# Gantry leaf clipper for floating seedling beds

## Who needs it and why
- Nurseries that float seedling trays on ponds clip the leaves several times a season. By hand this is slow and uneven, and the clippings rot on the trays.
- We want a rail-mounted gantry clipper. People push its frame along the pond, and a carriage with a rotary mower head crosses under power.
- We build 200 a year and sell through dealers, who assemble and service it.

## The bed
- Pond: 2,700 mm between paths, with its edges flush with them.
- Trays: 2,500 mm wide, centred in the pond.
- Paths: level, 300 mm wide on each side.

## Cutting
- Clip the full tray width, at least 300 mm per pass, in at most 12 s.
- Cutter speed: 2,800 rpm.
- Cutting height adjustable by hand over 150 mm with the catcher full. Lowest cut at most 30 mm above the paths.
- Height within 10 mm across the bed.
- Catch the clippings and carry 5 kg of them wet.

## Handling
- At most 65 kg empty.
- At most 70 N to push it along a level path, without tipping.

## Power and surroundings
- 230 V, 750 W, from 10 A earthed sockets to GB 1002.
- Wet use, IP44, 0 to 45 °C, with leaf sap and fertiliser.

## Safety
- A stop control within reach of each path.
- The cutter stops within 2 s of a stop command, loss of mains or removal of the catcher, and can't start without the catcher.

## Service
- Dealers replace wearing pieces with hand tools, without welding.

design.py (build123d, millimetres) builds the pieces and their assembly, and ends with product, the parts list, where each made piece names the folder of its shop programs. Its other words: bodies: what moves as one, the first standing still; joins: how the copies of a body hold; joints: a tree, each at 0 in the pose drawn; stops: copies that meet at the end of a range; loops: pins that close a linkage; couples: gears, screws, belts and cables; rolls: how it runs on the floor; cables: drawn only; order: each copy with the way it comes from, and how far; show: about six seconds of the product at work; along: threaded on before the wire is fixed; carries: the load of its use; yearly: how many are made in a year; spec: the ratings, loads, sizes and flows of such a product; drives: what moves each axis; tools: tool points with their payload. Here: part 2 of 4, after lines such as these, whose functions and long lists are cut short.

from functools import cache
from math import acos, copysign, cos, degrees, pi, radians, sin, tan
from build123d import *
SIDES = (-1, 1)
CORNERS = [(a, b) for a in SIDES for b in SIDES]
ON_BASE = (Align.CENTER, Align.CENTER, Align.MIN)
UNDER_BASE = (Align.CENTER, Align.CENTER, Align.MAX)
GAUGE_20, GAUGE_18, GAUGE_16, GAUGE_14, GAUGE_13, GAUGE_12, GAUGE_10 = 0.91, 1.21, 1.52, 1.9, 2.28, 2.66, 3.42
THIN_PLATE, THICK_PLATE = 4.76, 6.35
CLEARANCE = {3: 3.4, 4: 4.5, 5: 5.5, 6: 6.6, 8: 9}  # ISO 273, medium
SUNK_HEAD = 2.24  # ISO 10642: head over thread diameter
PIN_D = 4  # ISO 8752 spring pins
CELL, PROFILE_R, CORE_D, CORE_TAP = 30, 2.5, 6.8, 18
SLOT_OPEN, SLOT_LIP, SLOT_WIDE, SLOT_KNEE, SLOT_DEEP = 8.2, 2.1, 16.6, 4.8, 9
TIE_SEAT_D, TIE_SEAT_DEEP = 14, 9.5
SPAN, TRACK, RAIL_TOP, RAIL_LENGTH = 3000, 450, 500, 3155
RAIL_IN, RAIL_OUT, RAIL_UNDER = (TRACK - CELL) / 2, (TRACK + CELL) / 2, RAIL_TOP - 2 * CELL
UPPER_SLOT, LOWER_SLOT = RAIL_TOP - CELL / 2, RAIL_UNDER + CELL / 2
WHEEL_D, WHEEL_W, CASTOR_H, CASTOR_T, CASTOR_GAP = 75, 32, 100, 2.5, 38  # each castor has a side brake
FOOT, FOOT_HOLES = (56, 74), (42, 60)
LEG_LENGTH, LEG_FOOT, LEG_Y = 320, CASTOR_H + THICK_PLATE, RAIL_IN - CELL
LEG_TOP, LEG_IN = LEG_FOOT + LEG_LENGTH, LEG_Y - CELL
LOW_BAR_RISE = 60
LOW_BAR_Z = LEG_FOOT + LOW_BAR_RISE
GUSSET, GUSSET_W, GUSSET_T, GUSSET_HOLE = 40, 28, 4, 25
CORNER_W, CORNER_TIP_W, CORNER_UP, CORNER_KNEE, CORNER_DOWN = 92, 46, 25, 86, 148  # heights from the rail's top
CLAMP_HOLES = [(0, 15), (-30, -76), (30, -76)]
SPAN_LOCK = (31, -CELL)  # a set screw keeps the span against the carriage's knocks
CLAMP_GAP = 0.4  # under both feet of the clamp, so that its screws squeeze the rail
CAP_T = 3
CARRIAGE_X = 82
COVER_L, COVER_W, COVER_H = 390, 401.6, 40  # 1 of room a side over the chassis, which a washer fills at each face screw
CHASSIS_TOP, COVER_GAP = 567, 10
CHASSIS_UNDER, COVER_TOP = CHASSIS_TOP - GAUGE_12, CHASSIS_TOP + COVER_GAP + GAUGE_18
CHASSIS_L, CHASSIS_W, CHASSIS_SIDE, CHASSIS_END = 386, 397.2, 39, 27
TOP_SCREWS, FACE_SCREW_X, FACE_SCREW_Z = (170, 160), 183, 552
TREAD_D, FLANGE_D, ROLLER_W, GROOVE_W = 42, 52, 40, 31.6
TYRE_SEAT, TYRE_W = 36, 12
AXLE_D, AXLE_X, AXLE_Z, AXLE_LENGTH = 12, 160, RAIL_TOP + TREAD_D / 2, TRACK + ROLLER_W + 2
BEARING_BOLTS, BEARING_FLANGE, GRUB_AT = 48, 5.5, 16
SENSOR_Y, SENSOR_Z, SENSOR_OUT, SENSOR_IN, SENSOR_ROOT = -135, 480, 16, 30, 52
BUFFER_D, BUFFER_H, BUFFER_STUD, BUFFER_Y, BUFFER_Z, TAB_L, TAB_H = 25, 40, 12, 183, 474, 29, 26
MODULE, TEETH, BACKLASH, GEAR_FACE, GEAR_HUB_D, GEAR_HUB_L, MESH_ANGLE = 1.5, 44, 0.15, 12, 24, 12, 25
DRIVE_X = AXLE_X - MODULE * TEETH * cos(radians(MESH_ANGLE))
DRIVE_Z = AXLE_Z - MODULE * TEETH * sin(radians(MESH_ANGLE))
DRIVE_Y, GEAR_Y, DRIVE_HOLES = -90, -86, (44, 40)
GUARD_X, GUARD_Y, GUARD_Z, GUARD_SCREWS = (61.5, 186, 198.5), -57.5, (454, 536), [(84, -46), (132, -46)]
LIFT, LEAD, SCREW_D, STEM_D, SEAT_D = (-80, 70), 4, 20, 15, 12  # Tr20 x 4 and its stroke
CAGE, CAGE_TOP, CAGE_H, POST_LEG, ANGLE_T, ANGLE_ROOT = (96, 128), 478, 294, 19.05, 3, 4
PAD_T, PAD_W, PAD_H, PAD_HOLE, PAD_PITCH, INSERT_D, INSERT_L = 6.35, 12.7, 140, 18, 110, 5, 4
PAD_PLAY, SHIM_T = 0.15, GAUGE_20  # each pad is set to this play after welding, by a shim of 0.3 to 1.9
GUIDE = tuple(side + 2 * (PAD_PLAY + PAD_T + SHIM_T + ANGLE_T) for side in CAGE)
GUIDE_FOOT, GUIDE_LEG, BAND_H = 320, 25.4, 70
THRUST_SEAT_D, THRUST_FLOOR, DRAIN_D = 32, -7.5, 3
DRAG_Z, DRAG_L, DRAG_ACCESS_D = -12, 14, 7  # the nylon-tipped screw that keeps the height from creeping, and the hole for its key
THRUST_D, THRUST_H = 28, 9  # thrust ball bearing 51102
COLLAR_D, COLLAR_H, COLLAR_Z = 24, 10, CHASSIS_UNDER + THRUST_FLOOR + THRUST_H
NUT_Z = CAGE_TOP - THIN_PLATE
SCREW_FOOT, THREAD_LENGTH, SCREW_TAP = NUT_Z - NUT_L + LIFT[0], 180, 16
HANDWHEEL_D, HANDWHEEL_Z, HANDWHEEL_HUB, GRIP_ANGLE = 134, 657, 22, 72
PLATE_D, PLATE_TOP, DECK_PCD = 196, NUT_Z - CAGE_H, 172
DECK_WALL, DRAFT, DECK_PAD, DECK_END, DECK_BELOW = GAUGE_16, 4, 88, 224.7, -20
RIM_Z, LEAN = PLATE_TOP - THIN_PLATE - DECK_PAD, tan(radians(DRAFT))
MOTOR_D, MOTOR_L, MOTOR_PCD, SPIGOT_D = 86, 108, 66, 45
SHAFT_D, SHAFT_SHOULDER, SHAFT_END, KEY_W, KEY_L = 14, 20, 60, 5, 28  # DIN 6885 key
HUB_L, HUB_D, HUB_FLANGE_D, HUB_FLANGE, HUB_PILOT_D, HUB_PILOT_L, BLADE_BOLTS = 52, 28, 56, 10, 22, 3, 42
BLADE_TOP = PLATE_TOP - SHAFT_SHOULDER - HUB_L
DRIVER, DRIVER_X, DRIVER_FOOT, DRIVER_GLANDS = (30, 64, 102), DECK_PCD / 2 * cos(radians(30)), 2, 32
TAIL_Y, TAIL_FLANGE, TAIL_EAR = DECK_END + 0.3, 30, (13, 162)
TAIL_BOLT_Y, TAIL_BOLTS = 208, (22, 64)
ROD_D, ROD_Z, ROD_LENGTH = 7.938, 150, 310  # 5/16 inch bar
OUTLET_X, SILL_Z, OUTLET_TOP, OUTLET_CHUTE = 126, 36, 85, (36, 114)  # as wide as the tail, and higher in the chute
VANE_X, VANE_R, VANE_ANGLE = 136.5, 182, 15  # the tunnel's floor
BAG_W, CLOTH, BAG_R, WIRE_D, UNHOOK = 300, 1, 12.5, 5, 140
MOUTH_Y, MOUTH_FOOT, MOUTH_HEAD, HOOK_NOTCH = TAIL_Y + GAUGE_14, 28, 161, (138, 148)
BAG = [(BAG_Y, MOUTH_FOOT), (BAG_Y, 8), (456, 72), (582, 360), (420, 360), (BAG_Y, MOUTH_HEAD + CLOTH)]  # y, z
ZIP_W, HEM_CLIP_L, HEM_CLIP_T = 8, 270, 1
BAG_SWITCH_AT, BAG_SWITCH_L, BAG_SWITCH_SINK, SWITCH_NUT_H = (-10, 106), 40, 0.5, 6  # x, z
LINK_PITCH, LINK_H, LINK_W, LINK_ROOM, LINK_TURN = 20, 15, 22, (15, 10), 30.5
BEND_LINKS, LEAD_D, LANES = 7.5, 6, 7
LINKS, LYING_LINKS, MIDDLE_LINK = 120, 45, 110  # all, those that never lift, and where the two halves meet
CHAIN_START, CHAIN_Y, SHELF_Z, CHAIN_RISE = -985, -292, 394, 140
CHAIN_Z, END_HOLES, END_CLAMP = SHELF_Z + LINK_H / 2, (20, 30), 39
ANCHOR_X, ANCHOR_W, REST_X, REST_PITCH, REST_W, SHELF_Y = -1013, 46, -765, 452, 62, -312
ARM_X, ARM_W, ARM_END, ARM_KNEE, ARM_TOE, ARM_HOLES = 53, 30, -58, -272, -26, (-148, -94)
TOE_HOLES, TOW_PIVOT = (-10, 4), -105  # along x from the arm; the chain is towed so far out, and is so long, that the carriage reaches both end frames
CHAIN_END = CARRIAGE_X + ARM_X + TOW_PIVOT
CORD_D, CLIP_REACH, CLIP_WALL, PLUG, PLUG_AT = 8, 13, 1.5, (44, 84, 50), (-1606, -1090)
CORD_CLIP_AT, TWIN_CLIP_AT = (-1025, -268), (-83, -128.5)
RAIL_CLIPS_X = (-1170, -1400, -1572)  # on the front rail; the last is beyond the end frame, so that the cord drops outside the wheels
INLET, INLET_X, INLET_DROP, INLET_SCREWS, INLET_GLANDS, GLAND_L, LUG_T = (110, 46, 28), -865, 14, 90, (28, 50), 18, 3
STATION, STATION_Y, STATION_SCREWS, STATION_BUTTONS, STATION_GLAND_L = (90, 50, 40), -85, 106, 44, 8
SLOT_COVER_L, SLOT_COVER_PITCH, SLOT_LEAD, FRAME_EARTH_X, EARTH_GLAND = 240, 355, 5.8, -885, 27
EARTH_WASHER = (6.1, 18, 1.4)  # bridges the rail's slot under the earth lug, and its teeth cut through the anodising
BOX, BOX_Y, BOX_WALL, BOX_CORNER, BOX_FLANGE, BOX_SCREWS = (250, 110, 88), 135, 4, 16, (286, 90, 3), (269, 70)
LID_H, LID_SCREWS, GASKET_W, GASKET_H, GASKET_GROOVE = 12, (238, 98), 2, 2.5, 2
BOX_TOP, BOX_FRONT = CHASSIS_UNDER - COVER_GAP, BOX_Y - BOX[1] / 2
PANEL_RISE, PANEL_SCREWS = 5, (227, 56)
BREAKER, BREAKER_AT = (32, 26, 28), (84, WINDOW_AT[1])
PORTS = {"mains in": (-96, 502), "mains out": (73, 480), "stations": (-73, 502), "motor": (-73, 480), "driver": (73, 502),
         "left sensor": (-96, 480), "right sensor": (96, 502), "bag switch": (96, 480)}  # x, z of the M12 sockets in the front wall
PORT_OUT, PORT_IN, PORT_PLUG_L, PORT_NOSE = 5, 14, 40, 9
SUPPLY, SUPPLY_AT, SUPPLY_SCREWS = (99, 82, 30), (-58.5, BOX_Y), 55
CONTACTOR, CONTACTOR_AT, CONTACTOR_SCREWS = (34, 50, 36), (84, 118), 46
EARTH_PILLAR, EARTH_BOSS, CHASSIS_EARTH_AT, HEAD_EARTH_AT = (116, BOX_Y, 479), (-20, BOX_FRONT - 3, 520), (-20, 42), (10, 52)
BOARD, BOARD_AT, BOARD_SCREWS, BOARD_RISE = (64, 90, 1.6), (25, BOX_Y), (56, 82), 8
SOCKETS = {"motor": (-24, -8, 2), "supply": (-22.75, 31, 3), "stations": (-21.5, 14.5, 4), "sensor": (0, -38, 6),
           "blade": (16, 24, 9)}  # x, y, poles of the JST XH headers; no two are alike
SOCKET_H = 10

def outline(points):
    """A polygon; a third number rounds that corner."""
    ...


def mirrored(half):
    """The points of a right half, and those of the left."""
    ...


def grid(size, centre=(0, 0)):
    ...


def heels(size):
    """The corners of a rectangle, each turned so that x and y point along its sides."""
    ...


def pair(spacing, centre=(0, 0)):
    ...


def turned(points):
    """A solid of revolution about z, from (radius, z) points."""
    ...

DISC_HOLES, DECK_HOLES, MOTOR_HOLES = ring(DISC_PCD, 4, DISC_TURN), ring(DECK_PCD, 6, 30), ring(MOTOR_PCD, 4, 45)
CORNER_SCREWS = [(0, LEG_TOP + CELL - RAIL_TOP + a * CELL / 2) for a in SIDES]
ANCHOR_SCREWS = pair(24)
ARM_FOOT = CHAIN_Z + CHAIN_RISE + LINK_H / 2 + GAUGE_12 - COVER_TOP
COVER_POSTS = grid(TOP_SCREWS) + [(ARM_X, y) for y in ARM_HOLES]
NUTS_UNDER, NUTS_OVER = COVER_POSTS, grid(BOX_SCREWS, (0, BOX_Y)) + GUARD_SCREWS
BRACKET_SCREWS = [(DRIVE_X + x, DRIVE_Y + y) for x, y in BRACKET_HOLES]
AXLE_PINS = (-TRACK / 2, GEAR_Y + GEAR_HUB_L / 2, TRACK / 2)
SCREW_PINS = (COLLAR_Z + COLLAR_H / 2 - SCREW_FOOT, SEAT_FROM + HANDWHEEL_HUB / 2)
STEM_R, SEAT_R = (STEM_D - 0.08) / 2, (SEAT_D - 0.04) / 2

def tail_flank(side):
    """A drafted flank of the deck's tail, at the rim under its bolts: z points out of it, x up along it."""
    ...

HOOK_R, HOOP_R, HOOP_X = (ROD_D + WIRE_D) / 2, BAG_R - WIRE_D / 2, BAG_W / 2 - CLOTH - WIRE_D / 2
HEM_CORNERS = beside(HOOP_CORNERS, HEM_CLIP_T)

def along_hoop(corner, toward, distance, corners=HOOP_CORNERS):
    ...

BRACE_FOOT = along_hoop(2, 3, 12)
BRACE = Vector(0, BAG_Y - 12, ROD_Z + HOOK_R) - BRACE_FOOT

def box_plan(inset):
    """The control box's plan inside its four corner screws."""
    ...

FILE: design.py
def make_mounting_plate():
    """Carries the supply, the contactor and the board. The origin is on the lift screw's axis"""
    contactor = [(CONTACTOR_AT[0], CONTACTOR_AT[1] + a * CONTACTOR_SCREWS / 2) for a in SIDES]
    with BuildPart() as plate:
        with BuildSketch():
            with Locations((0, BOX_Y)):
                add(box_plan(BOX_WALL + 1))
            with Locations(BREAKER_AT):
                RectangleRounded(BREAKER[0] + 3, BREAKER[1] + 3, 2, mode=Mode.SUBTRACT)
            with Locations((BOX[0] / 2, BOX_Y)):
                SlotCenterToCenter(BOX[0] - 2 * EARTH_PILLAR[0], 13, mode=Mode.SUBTRACT)
            for d, places in ((3, grid(BOARD_SCREWS, BOARD_AT) + pair(SUPPLY_SCREWS, SUPPLY_AT)), (4, grid(PANEL_SCREWS, (0, BOX_Y)) + contactor)):
                with Locations(*places):
                    Circle(CLEARANCE[d] / 2, mode=Mode.SUBTRACT)
        extrude(amount=GAUGE_16)
    return plate.part


def make_reversing_board():
    with BuildPart() as board:
        with BuildSketch():
            Rectangle(*BOARD[:2])
            with Locations(*grid(BOARD_SCREWS)):
                Circle(3.2 / 2, mode=Mode.SUBTRACT)
        extrude(amount=BOARD[2])
    return board.part


# ---------------------------------------------------------------- Standard parts

WITH_THREAD_LOCK = {
    "Tie screw": "ISO4762 M8x65", "Core screw": "ISO10642 M8x20", "Clamp screw": "ISO7380 M6x10", "Span screw": "ISO4026 M6x8",
    "Castor screw": "ISO7380 M6x10", "Gusset screw": "ISO4762 M6x12", "Slot screw": "ISO7380 M6x10",
    "Clip screw": "ISO7380 M6x10", "Frame earth screw": "ISO7380 M6x10", "Arm screw": "ISO7380 M5x10", "Cover screw": "ISO7380 M5x6",
    "Face screw": "ISO7380 M5x10", "Guard screw": "ISO7380 M5x10", "Grub screw": "ISO4026 M4x4", "Keeper screw": "ISO4762 M6x20",
    "Gear motor screw": "ISO4762 M5x12", "Housing screw": "ISO7380 M5x10", "Nut screw": "ISO7380 M5x14", "Stop screw": "ISO7380 M8x16",
    "Pad screw": "ISO7380 M4x8", "Motor screw": "ISO7380 M6x16", "Deck screw": "ISO4762 M6x16", "Tail screw": "ISO7380 M5x10",
    "Blade screw": "ISO4762 M6x12", "Hub screw": "ISO4762 M6x30",  # the hub screw takes 7 N m, which puts 112 MPa on the shaft's shoulder
    "Box screw": "ISO7380 M5x8", "Plate screw": "ISO7380 M4x8", "Box earth screw": "ISO7380 M4x6", "Pillar screw": "ISO7380 M4x12",
    "Board screw": "ISO7380 M3x5", "Supply screw": "ISO7380 M3x5", "Post screw": "ISO7380 M3x5"}
FASTENERS = {
    **{name: f"{designation} with thread lock" for name, designation in WITH_THREAD_LOCK.items()},
    "Lug screw": "ISO7380 M6x10 with nylon patch",  # liquid lock would crack the polycarbonate lugs
    "Anchor screw": "ISO10642 M3x10", "Anchor nut": "ISO10511 M3", "Tow screw": "ISO10642 M3x12", "Tow nut": "ISO10511 M3",
    "Bearing screw": "ISO7380 M6x16", "Bearing nut": "ISO10511 M6", "Bracket screw": "ISO7380 M5x14", "Bracket nut": "ISO10511 M5",
    "Cord screw": "ISO7380 M6x16", "Cord nut": "ISO10511 M6", "Buffer nut": "ISO10511 M6", "Lid screw": "ISO7380 M4x20",
    "Contactor screw": "ISO7380 M4x12", "Contactor nut": "ISO10511 M4", "Earth screw": "ISO7380 M4x12", "Earth nut": "ISO10511 M4"}
CAP_HEAD = {5: (8.5, 4), 6: (10, 5), 8: (13, 6)}  # across, key
BUTTON_HEAD = {3: (5.7, 2), 4: (7.6, 2.5), 5: (9.5, 3), 6: (10.5, 4), 8: (14, 5)}
LOCK_NUT = {3: (5.5, 2.4, 4), 4: (7, 3.2, 5), 5: (8, 4.7, 6.2), 6: (10, 5.2, 7)}  # across flats, hexagon's height, whole height
WELD_NUT = {5: (9, 4.2), 6: (10, 4.7)}  # DIN 928: across, height
STUD_L = 8


@cache
def make_fastener(designation):
    standard, size, *_ = designation.split()
    d, length, *_ = *map(int, size[1:].split("x")), 0
    with BuildPart() as part:
        if standard == "ISO10511":
            flats, hexagon, height = LOCK_NUT[d]
            add(make_thin_nut(d, flats, hexagon))
            add(turned([(d / 2, hexagon), (0.47 * flats, hexagon), (0.4 * flats, height), (d / 2, height)]))
        else:
            shank = [(0, -length), (d / 2 - 0.5, -length), (d / 2, 0.5 - length)]
            if standard == "ISO4762":
                (across, key), top = CAP_HEAD[d], d
                head = [(d / 2, 0), (across / 2, 0), (across / 2, top, d / 10)]
            elif standard == "ISO7380":
                (across, key), top = BUTTON_HEAD[d], 0.55 * d
                head = [(d / 2, 0), (across / 2, 0), (across / 2, 0.35 * top, 0.6 * top), (0.62 * key, top)]
            elif standard == "ISO10642":
                key, top, head = BUTTON_HEAD[d][1], 0, [(d / 2, (1 - SUNK_HEAD) * d / 2), (SUNK_HEAD * d / 2, 0)]
            else:
                key, top, head = d / 2, 0, [(d / 2, 0)]
            add(turned([*shank, *head, (0, top)]))
            with BuildSketch(Plane.XY.offset(top)):
                RegularPolygon(key / 2, 6, major_radius=False)
            extrude(amount=-0.35 * d, mode=Mode.SUBTRACT)
    return part.part


def make_washer(bore, outside, thickness):
    return turned([(bore / 2, 0), (outside / 2, 0), (outside / 2, thickness), (bore / 2, thickness)])


def make_thin_nut(d, flats, height):
    with BuildPart() as nut:
        with BuildSketch():
            RegularPolygon(flats / 2, 6, major_radius=False)
            Circle(d / 2, mode=Mode.SUBTRACT)
        extrude(amount=height)
    return nut.part


def make_standoff(length):
    """M5, male and female; the stud points down."""
    with BuildPart() as standoff:
        add(make_thin_nut(5, 8, length))
        with Locations((0, 0, -STUD_L)):
            Cylinder(5 / 2, STUD_L + length - 7, align=ON_BASE)
    return standoff.part


def make_weld_nut(d):
    across, height = WELD_NUT[d]
    with BuildPart() as nut:
        Box(across, across, height, align=ON_BASE)
        Hole(d / 2)
    return nut.part


def make_insert():
    return turned([(4 / 2, -INSERT_L), (INSERT_D / 2, -INSERT_L), (INSERT_D / 2, 0), (4 / 2, 0)])


def make_drag_screw():
    with BuildPart() as screw:
        add(make_fastener(f"ISO4026 M5x{DRAG_L - 2}"))
        with Locations((0, 0, -DRAG_L)):
            Cylinder(3 / 2, 2, align=ON_BASE)
    return screw.part


def make_spring_pin(length):
    with BuildPart() as pin:
        Cylinder(PIN_D / 2, length)
        chamfer(pin.edges().filter_by(GeomType.CIRCLE), 0.3)
        Hole(PIN_D / 2 - 0.8)
        with Locations((PIN_D / 2, 0)):
            Box(PIN_D, 0.4, length, mode=Mode.SUBTRACT)
    return pin.part


def make_hammer_nut():
    """Drawn turned tight, under the lips of a slot that runs along x."""
    with BuildPart() as nut:
        with BuildSketch():
            add(outline([(-3.9, -8, 3.5), (3.9, -8), (3.9, 8, 3.5), (-3.9, 8)]))
        extrude(amount=-4.2)
        with BuildSketch(Plane.YZ):
            add(outline(mirrored([(6.2, -4.2), (8, -2.4), (8, 0)])))
        extrude(amount=4, both=True, mode=Mode.INTERSECT)
        Cylinder(3.85, 1.6, align=ON_BASE)
        Hole(6 / 2)
    return nut.part


def make_key():
    with BuildPart() as key:
        with BuildSketch():
            SlotOverall(KEY_L, KEY_W)
        extrude(amount=KEY_W)
    return key.part


# ---------------------------------------------------------------- Bought units

def make_gusset():
    with BuildPart() as gusset:
        with BuildSketch():
            add(outline([(0, 0), (GUSSET, 0), (GUSSET, GUSSET_T), (GUSSET_T, GUSSET), (0, GUSSET)]))
        extrude(amount=GUSSET_W / 2, both=True)
        with Locations((GUSSET_T + GUSSET / 2, GUSSET_T + GUSSET / 2)):
            Box(GUSSET, GUSSET, GUSSET_W - 6, mode=Mode.SUBTRACT)
        with Locations(Plane.XZ, Plane.YZ), Locations((GUSSET_HOLE, 0)):
            Hole(CLEARANCE[6] / 2)
    return gusset.part


def make_castor_fork():
    axle = WHEEL_D / 2 - CASTOR_H
    with BuildPart() as fork:
        with BuildSketch():
            RectangleRounded(*FOOT, 5)
            with Locations(*grid(FOOT_HOLES)):
                Circle(7 / 2, mode=Mode.SUBTRACT)
        extrude(amount=-CASTOR_T)
        for side in SIDES:
            with BuildSketch(Plane.YZ.offset(side * CASTOR_GAP / 2)):
                add(outline(mirrored([(11, axle - 12, 11), (23, -CASTOR_T)])))
            extrude(amount=side * CASTOR_T)
            with BuildSketch(Plane.YZ.offset(side * CASTOR_GAP / 2)), Locations((0, axle)):
                RegularPolygon(13 / 2, 6, major_radius=False)
            extrude(amount=side * (CASTOR_T + 5))
        with BuildSketch(Plane.YZ.offset(CASTOR_GAP / 2 + CASTOR_T)), Locations((0, axle)):
            SlotOverall(54, 14)
        extrude(amount=2)
        with Locations((CASTOR_GAP / 2 + CASTOR_T + 6, 0, axle + 5)), GridLocations(0, 36, 1, 2):
            Box(12, 14, 2)
        with Locations((0, 0, axle)):
            Cylinder(8 / 2, CASTOR_GAP, rotation=(0, 90, 0))
    return fork.part


def make_castor_wheel():
    half = [(4.05, CASTOR_GAP / 2 - 0.2), (11, CASTOR_GAP / 2 - 0.2), (13, 9), (24, 9), (26, WHEEL_W / 2), (WHEEL_D / 2, WHEEL_W / 2, 9)]
    return turned(half + [(r, -z, *rest) for r, z, *rest in half[::-1]])


def make_rail_cap():
    """One peg is round; the other is relieved to a rib, and only keeps the cap from turning."""
    with BuildPart() as cap:
        with BuildSketch():
            RectangleRounded(CELL, 2 * CELL, PROFILE_R)
        extrude(amount=CAP_T)
        fillet(cap.faces().sort_by(Axis.Z)[-1].edges(), 1)
        with GridLocations(0, CELL, 1, 2):
            add(turned([(0, -10), (CORE_D / 2 - 0.5, -10), (CORE_D / 2 + 0.02, -9), (CORE_D / 2 + 0.02, 0), (0, 0)]))
        with Locations((0, CELL / 2)), GridLocations(0, CORE_D + 1.5, 1, 2):
            Box(CELL, CORE_D, CELL, align=UNDER_BASE, mode=Mode.SUBTRACT)
    return cap.part


def make_slot_cover():
    """Its two legs snap under the slot's lips, and keep a cable in."""
    edge = SLOT_OPEN / 2
    with BuildPart() as cover:
        with BuildSketch(Plane.YZ):
            add(outline(mirrored([(edge - 0.8, 0), (edge - 0.8, -SLOT_LIP - 1.4), (edge - 0.3, -SLOT_LIP - 1.4), (edge + 0.4, -SLOT_LIP),
                                  (edge - 0.1, -SLOT_LIP), (edge - 0.1, 0), (edge + 1, 0), (edge + 0.5, 0.8)])))
        extrude(amount=SLOT_COVER_L / 2, both=True)
    return cover.part


def make_buffer():
    return turned([(0, -BUFFER_STUD), (2.5, -BUFFER_STUD), (3, 0.5 - BUFFER_STUD), (3, 0), (BUFFER_D / 2, 0), (BUFFER_D / 2, BUFFER_H, 2), (0, BUFFER_H)])


def make_stem_seal():
    """Stretched on the stem; its lip runs on the cover."""
    bore = STEM_R - 0.3
    return turned([(bore, 1.9), (STEM_R + 2.4, 0), (STEM_R + 3, 0), (STEM_R + 1, 2), (STEM_R + 3, 2), (STEM_R + 2.2, 4.5), (bore, 4.5)])


def make_hem_clip():
    """Sewn along a hem of the bag, and pressed over a stay; it opens toward +x."""
    with BuildPart() as clip:
        with BuildSketch():
            Circle(WIRE_D / 2 + HEM_CLIP_T)
            Circle(WIRE_D / 2, mode=Mode.SUBTRACT)
            add(outline([(0, 0), (WIRE_D, -1.5 * WIRE_D), (WIRE_D, 1.5 * WIRE_D)]), mode=Mode.SUBTRACT)
        extrude(amount=HEM_CLIP_L / 2, both=True)
    return clip.part


def make_rod_cap():
    return turned([(0, 0), (ROD_D / 2, 0), (ROD_D / 2, -5.5), (8, -5.5), (8, 1, 4), (0, 1)])


def make_cord_clip(d, spread=0):
    """For one cable, or for two that lie so far apart."""
    rise = d / 2 + CLIP_WALL
    with BuildPart() as clip:
        with BuildSketch(Plane.YZ):
            add(outline([(-CLIP_REACH - spread, 0), (7, 0), (7, 2), (-CLIP_REACH - spread, 2)]))
            with Locations(*[(-CLIP_REACH - x, rise) for x in {0, spread}]):
                Circle(rise)
                Circle(d / 2, mode=Mode.SUBTRACT)
        extrude(amount=7.5, both=True)
        Hole(6.4 / 2)
    return clip.part


def make_plug():
    with BuildPart() as plug:
        Box(*PLUG, align=ON_BASE)
        fillet(plug.edges().filter_by(Axis.X), 11)
        fillet(plug.faces().sort_by(Axis.X)[0].edges(), 6)
        with Locations(*[Plane((-PLUG[0] / 2, y, PLUG[2] / 2), z_dir=(-1, 0, 0)) for y in (-10, 10)]):  # the trip's test and reset
            add(gland(12, 3))
        with Locations((0, PLUG[1] / 2 - 2, PLUG[2] / 2)):
            Cone(6, 5, 8, rotation=(-90, 0, 0), align=ON_BASE)
        with BuildSketch(Plane.YZ.offset(PLUG[0] / 2)), Locations((0, PLUG[2] / 2)), PolarLocations(8, 3, 90):  # GB 1002 pins
            Rectangle(6.4, 1.5)
        extrude(amount=18)
    return plug.part


def chain_link(eyes, pins, foot=0):
    """A link between its pivots at x = 0 and one pitch on. An end link has eyes or pins only, and a foot with a cable clamp."""
    cheek, middle, room = (LINK_W - LINK_ROOM[0]) / 4 - 0.1, LINK_PITCH - LINK_H - 0.4, LINK_ROOM[0] / 2
    with BuildPart(mode=Mode.PRIVATE) as link:
        for wanted, x, y in ((eyes, 0, LINK_W / 2 - cheek), (pins, LINK_PITCH, room)):
            if wanted:
                with BuildSketch(Plane.XZ.offset(y)):
                    with Locations((x, 0)):
                        Circle(LINK_H / 2)
                    with Locations((x / 2 + LINK_PITCH / 4, 0)):
                        Rectangle(LINK_PITCH / 2, LINK_H)
                    Circle(2.6, mode=Mode.SUBTRACT)
                extrude(amount=cheek)
        if pins:
            with BuildSketch(Plane.XZ.offset(room)), Locations((LINK_PITCH, 0)):
                Circle(2.5)
            extrude(amount=2 * cheek)
        mirror(about=Plane.XZ)
        with BuildSketch(Plane.YZ.offset(LINK_PITCH / 2)):
            Rectangle(LINK_W, LINK_H)
            Rectangle(*LINK_ROOM, mode=Mode.SUBTRACT)
        extrude(amount=middle / 2, both=True)
        bar = (LINK_H - LINK_ROOM[1]) / 2
        with Locations(*[(LINK_PITCH / 2, 0, a * (LINK_H - bar) / 2) for a in SIDES]):
            Box(9, LINK_ROOM[0] - 0.6, bar)
        if foot:
            with Locations((LINK_PITCH / 2 + foot * 13, 0, -LINK_H / 2)):
                Box(26, LINK_W, bar, align=ON_BASE)
            with Locations(*[(LINK_PITCH * pins + foot * x, 0, bar - LINK_H / 2) for x in END_HOLES]):
                CounterSinkHole(CLEARANCE[3] / 2, SUNK_HEAD * 3 / 2, bar, counter_sink_angle=90)
            with BuildSketch(Plane.YZ.offset(LINK_PITCH * pins + foot * END_CLAMP)):
                Rectangle(LINK_W, LINK_H)
                with Locations(*pair(LANES)):
                    Circle(LEAD_D / 2, mode=Mode.SUBTRACT)
            extrude(amount=3, both=True)
    return link.part


def make_flange_bearing():
    with BuildPart() as housing:
        with BuildSketch():
            add(outline([(39, 0, 7), (0, 21, 17), (-39, 0, 7), (0, -21, 17)]))
            Circle(10, mode=Mode.SUBTRACT)
            with Locations(*pair(BEARING_BOLTS)):
                Circle(7 / 2, mode=Mode.SUBTRACT)
        extrude(amount=BEARING_FLANGE)
        add(turned([(10, 0), (16, 0), (16, 12, 1.5), (10, 12)]))
        add(turned([(0, 0), (10.5, 0), (10.5, 3), (12, 3), (12, 9), (10.5, 9), (10.5, 12), (0, 12)]), mode=Mode.SUBTRACT)
    return housing.part


def make_bearing_insert():
    with BuildPart() as insert:
        add(turned([(AXLE_D / 2, 1), (10.4, 1), (10.4, 3.05), (11.95, 3.05), (11.95, 8.95), (10.4, 8.95), (10.4, 20), (AXLE_D / 2, 20)]))
        with Locations((0, 0, GRUB_AT)):
            Cylinder(4 / 2, 12, rotation=(0, 90, 0), align=ON_BASE, mode=Mode.SUBTRACT)
    return insert.part


def worm_wheel(play):
    """The gear motor's output shaft with its worm wheel, or with play the room for them."""
    r = AXLE_D / 2 + play
    return turned([(0, -40 - play), (r, -40 - play), (r, -32 - play), (18 + play, -32 - play), (18 + play, -20 + play), (r, -20 + play),
                   (r, 27), (r - 1, 28), (0, 28)])


def make_gear_motor():
    can = [(0, -30), (11, -30, 3), (11, 32), (26, 40), (29, 40), (29, 48), (28, 48), (28, 164), (29, 164), (29, 178, 6), (10, 178), (9, 186), (0, 186)]
    with BuildPart() as motor:
        with BuildSketch():
            RectangleRounded(62, 58, 10)
        extrude(amount=-44)
        Cylinder(22 / 2, 2.5, align=ON_BASE)
        with Locations(Pos(0, 20, -29) * Rot(0, -90, 0)):
            add(turned(can))
        add(worm_wheel(0.05), mode=Mode.SUBTRACT)
        with Locations(*grid(DRIVE_HOLES)):
            Hole(5 / 2, 12)
    return motor.part


def make_gear_motor_shaft():
    with BuildPart() as shaft:
        add(worm_wheel(0))
        with Locations(Plane.YZ), Locations((0, AXLE_PINS[1] - DRIVE_Y)):
            Hole(PIN_D / 2)
    return shaft.part


BALL_D, BALL_RING, RACE_T = 4.76, (STEM_D + THRUST_D) / 4, 3.2


def make_thrust_bearing():
    with BuildPart() as bearing:
        with Locations((0, 0, THRUST_H / 2)):
            Cylinder(BALL_RING + 2.8, 1.6)
            Hole(BALL_RING - 2.8)
            with PolarLocations(BALL_RING, 12):
                Sphere(BALL_D / 2)
        add(make_washer(STEM_D + 1, THRUST_D, RACE_T))
    return bearing.part


def make_thrust_washer():
    with BuildPart() as washer:
        with Locations((0, 0, THRUST_H - RACE_T)):
            add(make_washer(STEM_D, THRUST_D, RACE_T))
        with Locations((0, 0, THRUST_H / 2 - 0.08)):
            Torus(BALL_RING, BALL_D / 2 + 0.1, mode=Mode.SUBTRACT)
    return washer.part


def make_handwheel():
    rim, level = HANDWHEEL_D / 2 - 8, 30
    with BuildPart() as wheel:
        with BuildSketch(Plane.XZ):
            add(outline([(8, 15), (rim, level - 5), (rim, level + 4), (8, 27)]))
        spoke = extrude(amount=6, both=True, mode=Mode.PRIVATE)
        with PolarLocations(0, 3):
            add(spoke)
        add(turned([(0, 0), (13, 0), (14, 29, 3), (0, 29)]))
        with Locations((0, 0, level)):
            Torus(rim, 8)
        with Locations((rim - 3, 0, level - 4)):
            add(turned([(0, 0), (9, 0), (9, 14), (7, 15), (10, 50, 30), (8.5, 62, 3), (0, 62)]))
        Cylinder(SEAT_D / 2, HANDWHEEL_HUB + 1, align=ON_BASE, mode=Mode.SUBTRACT)
        with Locations(Plane.YZ), Locations((0, HANDWHEEL_HUB / 2)):
            Hole(PIN_D / 2, 15)
    return wheel.part


MOTOR_BEARINGS = (0, MOTOR_L - 15)  # two 6203


def make_motor_housing():
    outer, bore = MOTOR_D / 2, MOTOR_D / 2 - 4
    with BuildPart() as housing:
        add(turned([(9, -3), (SPIGOT_D / 2, -3), (SPIGOT_D / 2, 0), (outer, 0), (outer, 20), (outer - 1, 20), (outer - 1, MOTOR_L - 18),
                    (outer, MOTOR_L - 18), (outer, MOTOR_L, 3), (0, MOTOR_L), (0, MOTOR_L - 2), (17, MOTOR_L - 2), (17, MOTOR_L - 3),
                    (20, MOTOR_L - 3), (20, MOTOR_L - 15), (bore, MOTOR_L - 15), (bore, 15), (20, 15), (20, 0), (17, 0), (17, -1), (9, -1)]))
        with Locations(*MOTOR_HOLES):
            Hole(6 / 2, 13)
    return housing.part


def make_motor_stator():
    with BuildPart() as stator:
        add(turned([(26, 17, 3), (36, 17, 3), (36, 26), (MOTOR_D / 2 - 4, 26), (MOTOR_D / 2 - 4, 82), (36, 82), (36, 91, 3), (26, 91, 3),
                    (26, 82), (23, 82), (23, 26), (26, 26)]))
        with Locations((0, 0, 54)), PolarLocations(23, 12):
            Box(5, 2, 56, mode=Mode.SUBTRACT)
    return stator.part


KEY_SEAT = Plane((SHAFT_D / 2 - 3, 0, -(SHAFT_SHOULDER + SHAFT_END) / 2), x_dir=(0, 0, 1), z_dir=(1, 0, 0))


def make_motor_rotor():
    low, high = MOTOR_BEARINGS[0] + 12.05, MOTOR_BEARINGS[1] - 0.05
    with BuildPart() as rotor:
        add(turned([(0, 16 - SHAFT_END), (3, 16 - SHAFT_END), (3, -SHAFT_END), (SHAFT_D / 2 - 0.5, -SHAFT_END), (SHAFT_D / 2, 0.5 - SHAFT_END),
                    (SHAFT_D / 2, -SHAFT_SHOULDER), (8.47, -SHAFT_SHOULDER), (8.47, low), (11, low), (11, 26), (22.4, 26), (22.4, 82), (11, 82),
                    (11, high), (8.47, high), (8.47, MOTOR_L - 3), (0, MOTOR_L - 3)]))
        with Locations(KEY_SEAT):
            add(make_key(), mode=Mode.SUBTRACT)
    return rotor.part


def make_blade_driver():
    with BuildPart() as driver:
        Box(*DRIVER, align=ON_BASE)
        fillet(driver.edges().filter_by(Axis.Z), 2)
        with Locations((DRIVER[0] / 2, 0, DRIVER[2] / 2)), GridLocations(0, 7, 1, 8):
            Box(6, 4, DRIVER[2] - 8, mode=Mode.SUBTRACT)
        with BuildSketch():
            SlotCenterToCenter(DECK_PCD / 2, 16, rotation=90)
            with GridLocations(0, DECK_PCD / 2, 1, 2):
                Circle(7 / 2, mode=Mode.SUBTRACT)
        extrude(amount=DRIVER_FOOT)
        with Locations(*[(0, a * DRIVER_GLANDS / 2, DRIVER[2]) for a in SIDES], Plane((0, -DRIVER[1] / 2, 30), z_dir=(0, -1, 0))):
            Cylinder(6, 4, align=ON_BASE)
    return driver.part


def make_end_sensor():
    return turned([(0, -SENSOR_IN), (4, -SENSOR_IN), (5, 5 - SENSOR_IN), (6, 5 - SENSOR_IN), (6, SENSOR_OUT), (0, SENSOR_OUT)])


def make_bag_switch():
    return turned([(0, -BAG_SWITCH_L), (4, -BAG_SWITCH_L), (5, 5 - BAG_SWITCH_L), (6, 5 - BAG_SWITCH_L), (6, 0), (0, 0)])


def gland(across, length=GLAND_L):
    return turned([(0, 0), (across / 2, 0), (across / 2, length, across / 5), (0, length)])


def make_inlet_box():
    """The origin is between its screws, under the rail."""
    length, depth, height = INLET
    front, middle = CELL / 2 + 1, height / 2 - INLET_DROP
    with BuildPart() as box:
        with Locations((0, front + depth / 2, middle)):
            Box(*INLET)
        fillet(box.edges().filter_by(Axis.X), 3)
        with BuildSketch(), Locations(*pair(INLET_SCREWS)):
            add(outline(mirrored([(8, -8, 4), (8, front)])))
            Circle(CLEARANCE[6] / 2, mode=Mode.SUBTRACT)
        extrude(amount=-LUG_T)
        with Locations(*[Plane((-length / 2, y, middle), z_dir=(-1, 0, 0)) for y in INLET_GLANDS]):
            add(gland(18))
        with Locations(Plane((EARTH_GLAND, front, -7), z_dir=(0, -1, 0))):
            add(gland(7, 4))
        with Locations(*[Plane((x, front + depth, middle), z_dir=(0, 1, 0)) for x, _ in pair(30)]):  # test and reset
            add(gland(12, 3))
    return box.part


def make_button_station():
    length, width, height = STATION
    with BuildPart() as station:
        with BuildSketch():
            RectangleRounded(length, width, 5)
        extrude(amount=height)
        fillet(station.faces().sort_by(Axis.Z)[-1].edges(), 2)
        with BuildSketch():
            SlotCenterToCenter(STATION_SCREWS, 16)
            with Locations(*pair(STATION_SCREWS)):
                Circle(CLEARANCE[6] / 2, mode=Mode.SUBTRACT)
        extrude(amount=LUG_T)
        with Locations(*[Plane((x, -width / 2, height / 2), z_dir=(0, -1, 0)) for x, _ in pair(STATION_BUTTONS)]):
            add(gland(15, STATION_GLAND_L))
    return station.part


def make_control_box():
    """The origin is in the middle of its top."""
    length, width, height = BOX
    pillar, boss = (Vector(spot) - Vector(0, BOX_Y, BOX_TOP) for spot in (EARTH_PILLAR, EARTH_BOSS))
    with BuildPart() as box:
        with BuildSketch():
            RectangleRounded(length, width, 6)
        extrude(amount=-height)
        with BuildSketch():
            RectangleRounded(*BOX_FLANGE[:2], 5)
            with Locations(*grid(BOX_SCREWS)):
                Circle(6.5 / 2, mode=Mode.SUBTRACT)
        extrude(amount=-BOX_FLANGE[2])
        with BuildSketch(Plane.XY.offset(-BOX_WALL)):
            add(box_plan(BOX_WALL))
        extrude(amount=-height, mode=Mode.SUBTRACT)
        with Locations(*[(x, y, -BOX_WALL - PANEL_RISE) for x, y in grid(PANEL_SCREWS)]):
            Cylinder(5, PANEL_RISE, align=ON_BASE)
            Hole(4 / 2, 7.5)
        with Locations(*[(x, y, -height) for x, y in grid(LID_SCREWS)]):
            Hole(4 / 2, 12)
        with BuildSketch(Plane.XY.offset(pillar.Z)), Locations((pillar.X + 2, 0)):
            RectangleRounded(13, 10, 3)
        extrude(amount=-pillar.Z - BOX_WALL)
        with Locations(pillar):
            Hole(4 / 2, 12)
        with Locations(Plane(boss, z_dir=(0, -1, 0))):
            Cylinder(5, 3, align=UNDER_BASE)
            Hole(4 / 2, 5.5)
        with Locations(Plane((length / 2, 25, -60), z_dir=(1, 0, 0))):  # the membrane vent
            add(gland(16, 6))
        with Locations(Plane.XZ.offset(width / 2)), Locations(*[(x, z - BOX_TOP) for x, z in PORTS.values()]):
            Hole(16.2 / 2, BOX_WALL)
        with Locations((BREAKER_AT[0], BREAKER_AT[1] - BOX_Y)):
            Hole(12.2 / 2)
    return box.part


def make_lid_gasket():
    with BuildPart() as gasket:
        with BuildSketch(Plane.XY.offset(-GASKET_GROOVE)):
            add(box_plan((BOX_WALL - GASKET_W) / 2))
            add(box_plan((BOX_WALL + GASKET_W) / 2), mode=Mode.SUBTRACT)
        extrude(amount=GASKET_H)
    return gasket.part


def make_control_lid():
    with BuildPart() as lid:
        with BuildSketch():
            RectangleRounded(*BOX[:2], 6)
            with Locations(*grid(LID_SCREWS)):
                Circle(CLEARANCE[4] / 2, mode=Mode.SUBTRACT)
        extrude(amount=-LID_H)
        with BuildSketch():
            add(box_plan(BOX_WALL))
        extrude(amount=BOX_WALL - LID_H, mode=Mode.SUBTRACT)
        add(make_lid_gasket(), mode=Mode.SUBTRACT)
    return lid.part


def make_port_socket():
    """M12 to IEC 61076-2, in an M16 hole."""
    with BuildPart() as socket:
        add(make_thin_nut(12, 18, PORT_OUT))
        add(turned([(0, -PORT_IN), (6, -PORT_IN), (6, -10), (8, -10), (8, 0), (6, 0), (6, PORT_OUT - 10), (0, PORT_OUT - 10)]))
    return socket.part


def make_port_plug():
    return turned([(0, -PORT_NOSE), (6, -PORT_NOSE), (6, 0), (7.5, 0), (7.5, 10), (6.5, 10), (6.5, 28), (4.5, PORT_PLUG_L), (0, PORT_PLUG_L)])


def make_mains_inlet():
    """The male M12 panel connector to IEC 61076-2-111; its pins are dead once the coupler is off"""
    with BuildPart() as inlet:
        add(make_port_socket())
        with Locations((0, 0, -PORT_IN)):
            Cylinder(12 / 2, PORT_IN + PORT_OUT + PORT_NOSE, align=ON_BASE)
    return inlet.part


def make_mains_coupler():
    """The female end of the supply lead, which stays live when it is pulled off"""
    with BuildPart() as coupler:
        add(make_port_plug())
        Cylinder(12 / 2, 2 * PORT_NOSE, mode=Mode.SUBTRACT)
    return coupler.part


def make_power_supply():
    with BuildPart() as supply:
        Box(*SUPPLY, align=ON_BASE)
        with Locations((SUPPLY[0] / 2, 0, SUPPLY[2])):  # the step with the screw terminals
            Box(26, SUPPLY[1], SUPPLY[2], mode=Mode.SUBTRACT)
        with Locations((-7, 0, SUPPLY[2])), GridLocations(8, 0, 9, 1):
            Box(3, 60, 2, mode=Mode.SUBTRACT)
        with Locations(*pair(SUPPLY_SCREWS)):
            Hole(3 / 2, 5)
    return supply.part


def make_contactor():
    with BuildPart() as contactor:
        Box(*CONTACTOR, align=ON_BASE)
        with BuildSketch():
            SlotCenterToCenter(CONTACTOR_SCREWS, 10)
            with Locations(*pair(CONTACTOR_SCREWS)):
                Circle(CLEARANCE[4] / 2, mode=Mode.SUBTRACT)
        extrude(amount=2)
    return contactor.part


def make_earth_lug(d):
    with BuildPart() as lug:
        add(make_washer(d + 0.3, 2 * d, 0.8))
        with Locations((-d - 3, 0)):
            Box(8, 4, 0.8, align=ON_BASE)
        with Locations((-d - 9, 0, 2.6)):
            Cylinder(2.5, 10, rotation=(0, 90, 0))
    return lug.part


def make_breaker():
    with BuildPart() as breaker:
        Box(*BREAKER, align=UNDER_BASE)
        add(turned([(0, 0), (6, 0), (6, 11), (2, 11), (3, 27, 2), (0, 27)]))
    return breaker.part


def make_start_button():
    return turned([(0, 0), (14, 0), (14, 12, 1), (11.5, 12), (11.5, 10), (0, 10)])


def make_emergency_stop():
    return turned([(0, 0), (14, 0), (14, 10), (10, 10), (10, 16), (20, 16), (20, 27, 7), (0, 27)])


def make_board_plug(socket):
    poles = SOCKETS[socket][2]
    with BuildPart() as plug:
        Box(2.5 * poles + 2.4, 5.75, 7, align=ON_BASE)
        Box(2.5 * poles + 1, 4, SOCKET_H, align=ON_BASE)
    return plug.part


# ---------------------------------------------------------------- The drag chain's path

def pivots(turns):
    """x, z and heading at each pivot, for the angle that each one turns."""
    x, z, heading, found = CHAIN_START, CHAIN_Z, 0, []
    for turn in turns:
        heading += turn
        found.append((x, z, heading))
        x, z = x + LINK_PITCH * cos(radians(heading)), z + LINK_PITCH * sin(radians(heading))
    return found


def root_of(rising, low, high):
    for _ in range(30):
        middle = (low + high) / 2
        low, high = (middle, high) if rising(middle) < 0 else (low, middle)
    return middle


def chain_turns(lying):
    """So many links lie flat, the next make the bend, and the upper run sags evenly from the arm."""
    def turns(bend):
        sag = (180 - BEND_LINKS * bend) / (LINKS + 1 - lying - BEND_LINKS)
        headings = [bend * min(max(k - lying, 0), BEND_LINKS) + sag * max(k - lying - BEND_LINKS, 0) for k in range(LINKS + 2)]
        return [b - a for a, b in zip(headings, headings[1:])]
    return turns(root_of(lambda bend: CHAIN_Z + CHAIN_RISE - pivots(turns(bend))[-1][1], 10, 180 / BEND_LINKS))


LYING = root_of(lambda lying: pivots(chain_turns(lying))[-1][0] - CHAIN_END, LYING_LINKS, MIDDLE_LINK)
TURNS = chain_turns(LYING)
PIVOTS = [Pos(x, CHAIN_Y, z) * Rot(0, -heading, 0) for x, z, heading in pivots(TURNS)]


# ---------------------------------------------------------------- Where each copy stands

X, Y, Z = Vector(1, 0, 0), Vector(0, 1, 0), Vector(0, 0, 1)


def facing(point, way, along=None):
    """A place whose z points that way; x lies along the second direction."""
    return Location(Plane(point, x_dir=along, z_dir=way))


def on(places, *spots):
    return [place * (spot if isinstance(spot, Location) else Pos(*spot)) for place in places for spot in spots]


def level(points, z, way=Z):
    return [facing((x, y, z), way, X) for x, y in points]


CAR = [Pos(CARRIAGE_X, 0, 0)]
FLIP, ACROSS = Rot(180, 0, 0), Rot(0, 90, 0)
AT = {}

AT["Rail"] = [Pos(SPAN / 2 + CORNER_W / 2 - RAIL_LENGTH, b * TRACK / 2, RAIL_TOP - CELL) for b in SIDES]
AT["Leg"] = [facing((a * SPAN / 2, b * LEG_Y, LEG_FOOT), Z, X * b) for a, b in CORNERS]
AT["Upper crossbar"] = [facing((a * SPAN / 2, 0, LEG_TOP + CELL), Z, Y) for a in SIDES]
AT["Lower crossbar"] = [facing((a * SPAN / 2, 0, LOW_BAR_Z), Z, Y) for a in SIDES]

AT["Tie screw"] = (on(AT["Upper crossbar"], *level(pair(2 * LEG_Y - CELL), CELL - TIE_SEAT_DEEP))
                   + on(AT["Leg"], facing((0, CELL - TIE_SEAT_DEEP, LOW_BAR_RISE), Y)))
AT["Corner plate"] = AT["Rail clamp"] = [facing((a * SPAN / 2, b * RAIL_IN, RAIL_TOP), Y * b, X * -b) for a, b in CORNERS]
AT["Foot plate"] = on(AT["Leg"], Pos(0, 0, -THICK_PLATE) * FLIP)
AT["Core screw"] = on(AT["Corner plate"], *CORNER_SCREWS) + on(AT["Foot plate"], (0, CELL / 2), (0, -CELL / 2))
AT["Clamp screw"] = on(AT["Rail clamp"], *[(x, y, GAUGE_13 + CLAMP_GAP) for x, y in CLAMP_HOLES])
AT["Span screw"] = on(AT["Corner plate"], facing((*SPAN_LOCK, -8), -Z))
AT["Castor fork"] = [facing((a * SPAN / 2, b * LEG_Y, CASTOR_H), Z, X * a) for a, b in CORNERS]
AT["Castor wheel"] = on(AT["Castor fork"], facing((0, 0, WHEEL_D / 2 - CASTOR_H), X))
AT["Castor screw"] = on(AT["Foot plate"], *level(grid(FOOT_HOLES), CASTOR_T))
AT["Gusset"] = [facing((a * SPAN / 2, b * LEG_IN, z), X * b, Y * -b) for a, b in CORNERS for z in (LEG_TOP, LOW_BAR_Z - CELL / 2)]
GUSSET_SLOTS = on(AT["Gusset"], facing((GUSSET_HOLE, 0, 0), Y, X), facing((0, GUSSET_HOLE, 0), X, Y))
AT["Gusset screw"] = on(GUSSET_SLOTS, (0, 0, GUSSET_T))
AT["Rail cap"] = on(AT["Rail"], facing((0, 0, 0), -X, Y), facing((RAIL_LENGTH, 0, 0), X, Y))
AT["Chain rest"] = [Pos(REST_X + k * REST_PITCH, -TRACK / 2, RAIL_UNDER) for k in range(4)]
AT["Chain anchor"] = [Pos(ANCHOR_X, -RAIL_OUT, LOWER_SLOT)]
CHAIN_SLOTS = on(AT["Chain rest"], FLIP) + on(AT["Chain anchor"], *[facing((x, 0, z), -Y, X) for x, z in ANCHOR_SCREWS])
AT["Cord clip"] = [facing((*CORD_CLIP_AT, SHELF_Z - GAUGE_12), -Z, -X), *[facing((x, -RAIL_OUT, LOWER_SLOT), -Y, X) for x in RAIL_CLIPS_X]]
AT["Slot screw"] = on(CHAIN_SLOTS, (0, 0, GAUGE_12)) + on(AT["Cord clip"][1:], (0, 0, 2))
AT["Cord slot nut"] = on(AT["Cord clip"][1:], (0, 0, -SLOT_LIP))
AT["Cord screw"], AT["Cord nut"] = [Pos(*CORD_CLIP_AT, SHELF_Z)], on(AT["Cord clip"][:1], (0, 0, 2))
AT["Inlet box"] = [Pos(INLET_X, -TRACK / 2, RAIL_UNDER)]
AT["Button station"] = [facing((a * (SPAN + CELL) / 2, STATION_Y, LEG_TOP + CELL / 2), X * a, Y * a) for a in SIDES]
AT["Start button"], AT["Emergency stop"] = ([Pos(0, b * STATION_BUTTONS / 2) * place for place in on(AT["Button station"], (0, 0, STATION[2]))] for b in SIDES)
LUG_SLOTS = on(AT["Button station"], *pair(STATION_SCREWS)) + on(AT["Inlet box"], *level(pair(INLET_SCREWS), 0, -Z))
AT["Lug screw"] = on(LUG_SLOTS, (0, 0, LUG_T))
AT["Frame earth washer"] = [facing((FRAME_EARTH_X, -TRACK / 2, RAIL_UNDER), -Z, -X)]
AT["Frame earth lug"] = on(AT["Frame earth washer"], (0, 0, EARTH_WASHER[2]))
AT["Frame earth screw"] = on(AT["Frame earth lug"], (0, 0, 0.8))
AT["Hammer nut"] = on(GUSSET_SLOTS + CHAIN_SLOTS + LUG_SLOTS + AT["Frame earth washer"], (0, 0, -SLOT_LIP))
SLOT_COVER_X = [(k - 3.5) * SLOT_COVER_PITCH for k in range(8)]
AT["Slot cover"] = [*[facing((x, -RAIL_IN, LOWER_SLOT), Y, X) for x in SLOT_COVER_X], facing((SLOT_COVER_X[0], -TRACK / 2, RAIL_UNDER), -Z, X)]
AT["Plug"] = [Pos(*PLUG_AT)]

AT["Chain link"], AT["Chain moving end"], AT["Chain fixed end"] = PIVOTS[:-1], PIVOTS[-1:], on(PIVOTS[:1], (-LINK_PITCH, 0))
AT["Tow bar"] = on(CAR, Pos(ARM_X, CHAIN_Y, COVER_TOP + ARM_FOOT - GAUGE_12) * FLIP)
AT["Anchor screw"] = on(PIVOTS[:1], *[(-x, 0, -LINK_ROOM[1] / 2) for x in END_HOLES])
AT["Tow screw"] = on(PIVOTS[-1:], *[(x, 0, -LINK_ROOM[1] / 2) for x in END_HOLES]) + on(AT["Tow bar"], *[(x, 0) for x in TOE_HOLES])
BEHIND_END = Pos(0, 0, (LINK_ROOM[1] - LINK_H) / 2 - GAUGE_12) * FLIP
AT["Anchor nut"] = on(AT["Anchor screw"], BEHIND_END)
AT["Tow nut"] = on(AT["Tow screw"][:2], BEHIND_END) + on(AT["Tow screw"][2:], Pos(0, 0, -GAUGE_12 - GAUGE_10) * FLIP)

AT["Chassis"] = on(CAR, (0, 0, CHASSIS_TOP))
AT["Cover"] = AT["Stem seal"] = on(CAR, (0, 0, COVER_TOP))
AT["Cover standoff"] = on(AT["Chassis"], *COVER_POSTS)
AT["Cover screw"] = on(AT["Cover"], *grid(TOP_SCREWS))
AT["Face screw"] = on(CAR, *[facing((a * FACE_SCREW_X, b * COVER_W / 2, FACE_SCREW_Z), Y * b) for a, b in CORNERS])
AT["Face washer"] = on(AT["Face screw"], (0, 0, (CHASSIS_W - COVER_W) / 2))
AT["Weld nut"] = on(CAR, *level(NUTS_UNDER, CHASSIS_UNDER, -Z), *level(NUTS_OVER, CHASSIS_TOP),
                    *[facing((a * FACE_SCREW_X, b * (CHASSIS_W / 2 - GAUGE_12), FACE_SCREW_Z), Y * -b, X) for a, b in CORNERS])
AT["Large weld nut"] = on(CAR, (*TWIN_CLIP_AT, CHASSIS_TOP), *[facing((a * AXLE_X, b * CHASSIS_W / 2, UPPER_SLOT), Y * b, X) for a, b in CORNERS])
AT["Chain arm"] = on(AT["Cover"], (ARM_X, 0))
AT["Arm screw"] = on(AT["Chain arm"], *[(0, y, GAUGE_10) for y in ARM_HOLES])
AT["Twin clip"] = on(CAR, facing((*TWIN_CLIP_AT, CHASSIS_UNDER), -Z, Y))
AT["Clip screw"] = on(AT["Twin clip"], (0, 0, 2))
AT["Buffer"] = on(CAR, *[facing((a * CHASSIS_L / 2, b * BUFFER_Y, BUFFER_Z), X * a, Z) for a, b in CORNERS])
AT["Buffer nut"] = on(AT["Buffer"], Pos(0, 0, -GAUGE_12) * FLIP)
AT["Guide post"] = on(on(CAR, (0, 0, GUIDE_FOOT)), *heels(GUIDE))
AT["Front band"] = on(CAR, *[facing((0, b * (GUIDE[1] / 2 - ANGLE_T), GUIDE_FOOT + BAND_H / 2), Y * b, X) for b in SIDES])
AT["Side band"] = on(CAR, *[facing((a * (GUIDE[0] / 2 - ANGLE_T), 0, GUIDE_FOOT + BAND_H / 2), X * a, Y) for a in SIDES])
AT["Pad shim"] = on(AT["Guide post"], facing((PAD_HOLE, ANGLE_T, PAD_H / 2), Y, -X), facing((ANGLE_T, PAD_HOLE, PAD_H / 2), X, -Y))
AT["Slide pad"] = on(AT["Pad shim"], (0, 0, SHIM_T + PAD_T / 2))
AT["Pad insert"], AT["Pad screw"] = (on(AT["Pad shim"], *level([(0, a * PAD_PITCH / 2) for a in SIDES], z, -Z)) for z in (SHIM_T, -ANGLE_T))

AT["Axle"] = on(CAR, *[Pos(a * AXLE_X, 0, AXLE_Z) * Rot(0, 180 / TEETH - MESH_ANGLE, 0) * Rot(-90, 0, 0) for a in SIDES])
AT["Roller"] = on(AT["Axle"], (0, 0, -TRACK / 2), (0, 0, TRACK / 2))
AT["Tyre"] = on(AT["Roller"], (0, 0, -GROOVE_W / 2), (0, 0, GROOVE_W / 2 - TYRE_W))
AT["Roller pin"] = on(AT["Roller"], ACROSS)
EARS = [(a * AXLE_X, b * (CHASSIS_W / 2 - GAUGE_12), Y * -b) for a, b in CORNERS]
AT["Flange bearing"] = on(CAR, *[facing((x, y, AXLE_Z), inward, X) for x, y, inward in EARS])
AT["Bearing insert"] = on(CAR, *[facing((x, y, AXLE_Z), inward, -Z) for x, y, inward in EARS])
AT["Grub screw"] = on(AT["Bearing insert"], facing((AXLE_D / 2 + 4, 0, GRUB_AT), X))
AT["Bearing screw"] = on(AT["Flange bearing"], *level(pair(BEARING_BOLTS), -GAUGE_12, -Z))
AT["Bearing nut"] = on(AT["Flange bearing"], *level(pair(BEARING_BOLTS), BEARING_FLANGE))
AT["Keeper screw"] = on(CAR, *[facing((x, y, UPPER_SLOT), inward) for x, y, inward in EARS])
AT["Motor bracket"] = on(CAR, (DRIVE_X, DRIVE_Y, DRIVE_Z))
AT["Bracket screw"] = on(AT["Chassis"], *BRACKET_SCREWS)
AT["Bracket nut"] = on(AT["Bracket screw"], Pos(0, 0, -2 * GAUGE_12) * FLIP)
AT["Gear guard"], AT["Guard screw"] = CAR, on(CAR, *level(GUARD_SCREWS, CHASSIS_UNDER - GAUGE_18, -Z))
AT["Gear motor"] = on(AT["Motor bracket"], Rot(-90, 0, 0))
AT["Gear motor shaft"] = on(AT["Gear motor"], Rot(0, 0, -MESH_ANGLE))
AT["Gear motor screw"] = on(AT["Gear motor"], *level(grid(DRIVE_HOLES), GAUGE_12))
AT["Spur gear"] = on(AT["Gear motor shaft"], (0, 0, GEAR_Y - DRIVE_Y)) + on(AT["Axle"][1:], (0, 0, GEAR_Y))
AT["Gear pin"] = on(AT["Spur gear"], Pos(0, 0, GEAR_HUB_L / 2) * ACROSS)
AT["End sensor"] = on(CAR, *[facing((a * CHASSIS_L / 2, SENSOR_Y, SENSOR_Z), X * a) for a in SIDES])
AT["Sensor nut"] = on(AT["End sensor"], (0, 0), Pos(0, 0, -GAUGE_12) * FLIP)

AT["Bearing housing"] = on(CAR, (0, 0, CHASSIS_UNDER))
AT["Housing screw"] = on(AT["Chassis"], *DISC_HOLES)
AT["Drag screw"] = on(AT["Bearing housing"], facing((-STEM_R - DRAG_L, 0, DRAG_Z), -X))
AT["Thrust bearing"] = AT["Thrust washer"] = on(AT["Bearing housing"], (0, 0, THRUST_FLOOR))
AT["Lift screw"], AT["Thrust collar"], AT["Handwheel"] = (on(CAR, Pos(0, 0, z) * Rot(0, 0, GRIP_ANGLE)) for z in (SCREW_FOOT, COLLAR_Z, HANDWHEEL_Z))
AT["Screw pin"] = on(AT["Lift screw"], *[Pos(0, 0, z) * ACROSS for z in SCREW_PINS])
AT["Stop washer"] = on(AT["Lift screw"], FLIP)
AT["Stop screw"] = on(AT["Stop washer"], (0, 0, 3))

AT["Cage top"] = AT["Lift nut"] = on(CAR, (0, 0, NUT_Z))
AT["Nut screw"] = on(AT["Cage top"], *level(DISC_HOLES, THIN_PLATE))
AT["Motor plate"] = on(CAR, (0, 0, PLATE_TOP - THIN_PLATE))
AT["Cage post"] = on(AT["Motor plate"], *heels(CAGE))
MOTOR = AT["Motor housing"] = AT["Motor stator"] = AT["Motor rotor"] = on(CAR, (0, 0, PLATE_TOP))
AT["Motor bearing"] = on(MOTOR, *[(0, 0, z) for z in MOTOR_BEARINGS])
AT["Motor screw"] = on(AT["Motor plate"], *level(MOTOR_HOLES, 0, -Z))
AT["Blade driver"] = on(MOTOR, (DRIVER_X, 0))
AT["Key"] = on(MOTOR, Location(KEY_SEAT))
AT["Blade hub"], AT["Blade"] = on(CAR, (0, 0, BLADE_TOP)), on(CAR, (0, 0, BLADE_TOP - GAUGE_12))
AT["Blade screw"] = on(AT["Blade"], *level(pair(BLADE_BOLTS), 0, -Z))
AT["Hub washer"] = on(AT["Blade hub"], Pos(0, 0, -HUB_PILOT_L) * FLIP)
AT["Hub screw"] = on(AT["Hub washer"], (0, 0, 4))
DECK = AT["Deck"] = AT["Tail plate"] = on(CAR, (0, 0, RIM_Z))
AT["Deck screw"] = on(MOTOR, *[(x, y, DRIVER_FOOT * (x > 1)) for x, y in DECK_HOLES])
AT["Deck nut"] = on(DECK, *level(DECK_HOLES, DECK_PAD - DECK_WALL, -Z))
TAIL_SPOTS = on(on(DECK, *[Location(tail_flank(a)) for a in SIDES]), *[(z, 0) for z in TAIL_BOLTS])
AT["Tail screw"] = on(TAIL_SPOTS, (0, 0, GAUGE_14))
AT["Tail nut"] = on(TAIL_SPOTS, Pos(0, 0, -DECK_WALL) * FLIP)
AT["Guide vane"] = on(DECK, Pos(0, TAIL_Y, SILL_Z - GAUGE_14) * Rot(VANE_ANGLE, 0, 0))
AT["Switch nut"] = on(DECK, facing((BAG_SWITCH_AT[0], TAIL_Y, BAG_SWITCH_AT[1]), -Y, X))
AT["Switch lock nut"] = on(AT["Switch nut"], (0, 0, SWITCH_NUT_H))
AT["Bag switch"] = on(AT["Switch nut"], Pos(0, 0, BAG_SWITCH_SINK - GAUGE_14) * FLIP)
AT["Bag rod"] = on(DECK, facing((0, TAIL_BOLT_Y, ROD_Z), X))
AT["Rod cap"] = on(AT["Bag rod"], *[facing(Z * a * ROD_LENGTH / 2, Z * a) for a in SIDES])
AT["Bag hoop"] = on(DECK, *[facing((a * HOOP_X, 0, 0), X, Y) for a in SIDES])
AT["Hem clip"] = on(DECK, *[facing(along_hoop(a, a - 1, 13, HEM_CORNERS), X, X.cross(Vector(0, *BAG[a]) - Vector(0, *BAG[a - 1]))) for a in (1, 5)])
AT["Bag stay"] = on(DECK, *[facing(along_hoop(a, b, 25), X) for a, b in ((1, 2), (2, 3), (3, 4), (4, 3))]) + AT["Hem clip"]
AT["Bag mouth"] = on(DECK, facing((0, MOUTH_Y, 0), -Y, X))
AT["Bag zip"], AT["Bag wrap"] = (on(DECK, (x + CLOTH - BAG_W / 2, 0)) for x in (0, ZIP_W))
AT["Bag brace"] = on(DECK, *[facing(BRACE_FOOT + X * a * (HOOP_X - WIRE_D), BRACE, X) for a in SIDES])
AT["Bag side"] = on(DECK, *[facing((x, 0, 0), X, Y) for x in (-BAG_W / 2, BAG_W / 2 - CLOTH)])

AT["Control box"] = on(CAR, (0, BOX_Y, BOX_TOP))
AT["Control lid"] = AT["Lid gasket"] = on(AT["Control box"], (0, 0, -BOX[2]))
AT["Lid screw"] = on(AT["Control lid"], *level(grid(LID_SCREWS), -LID_H, -Z))
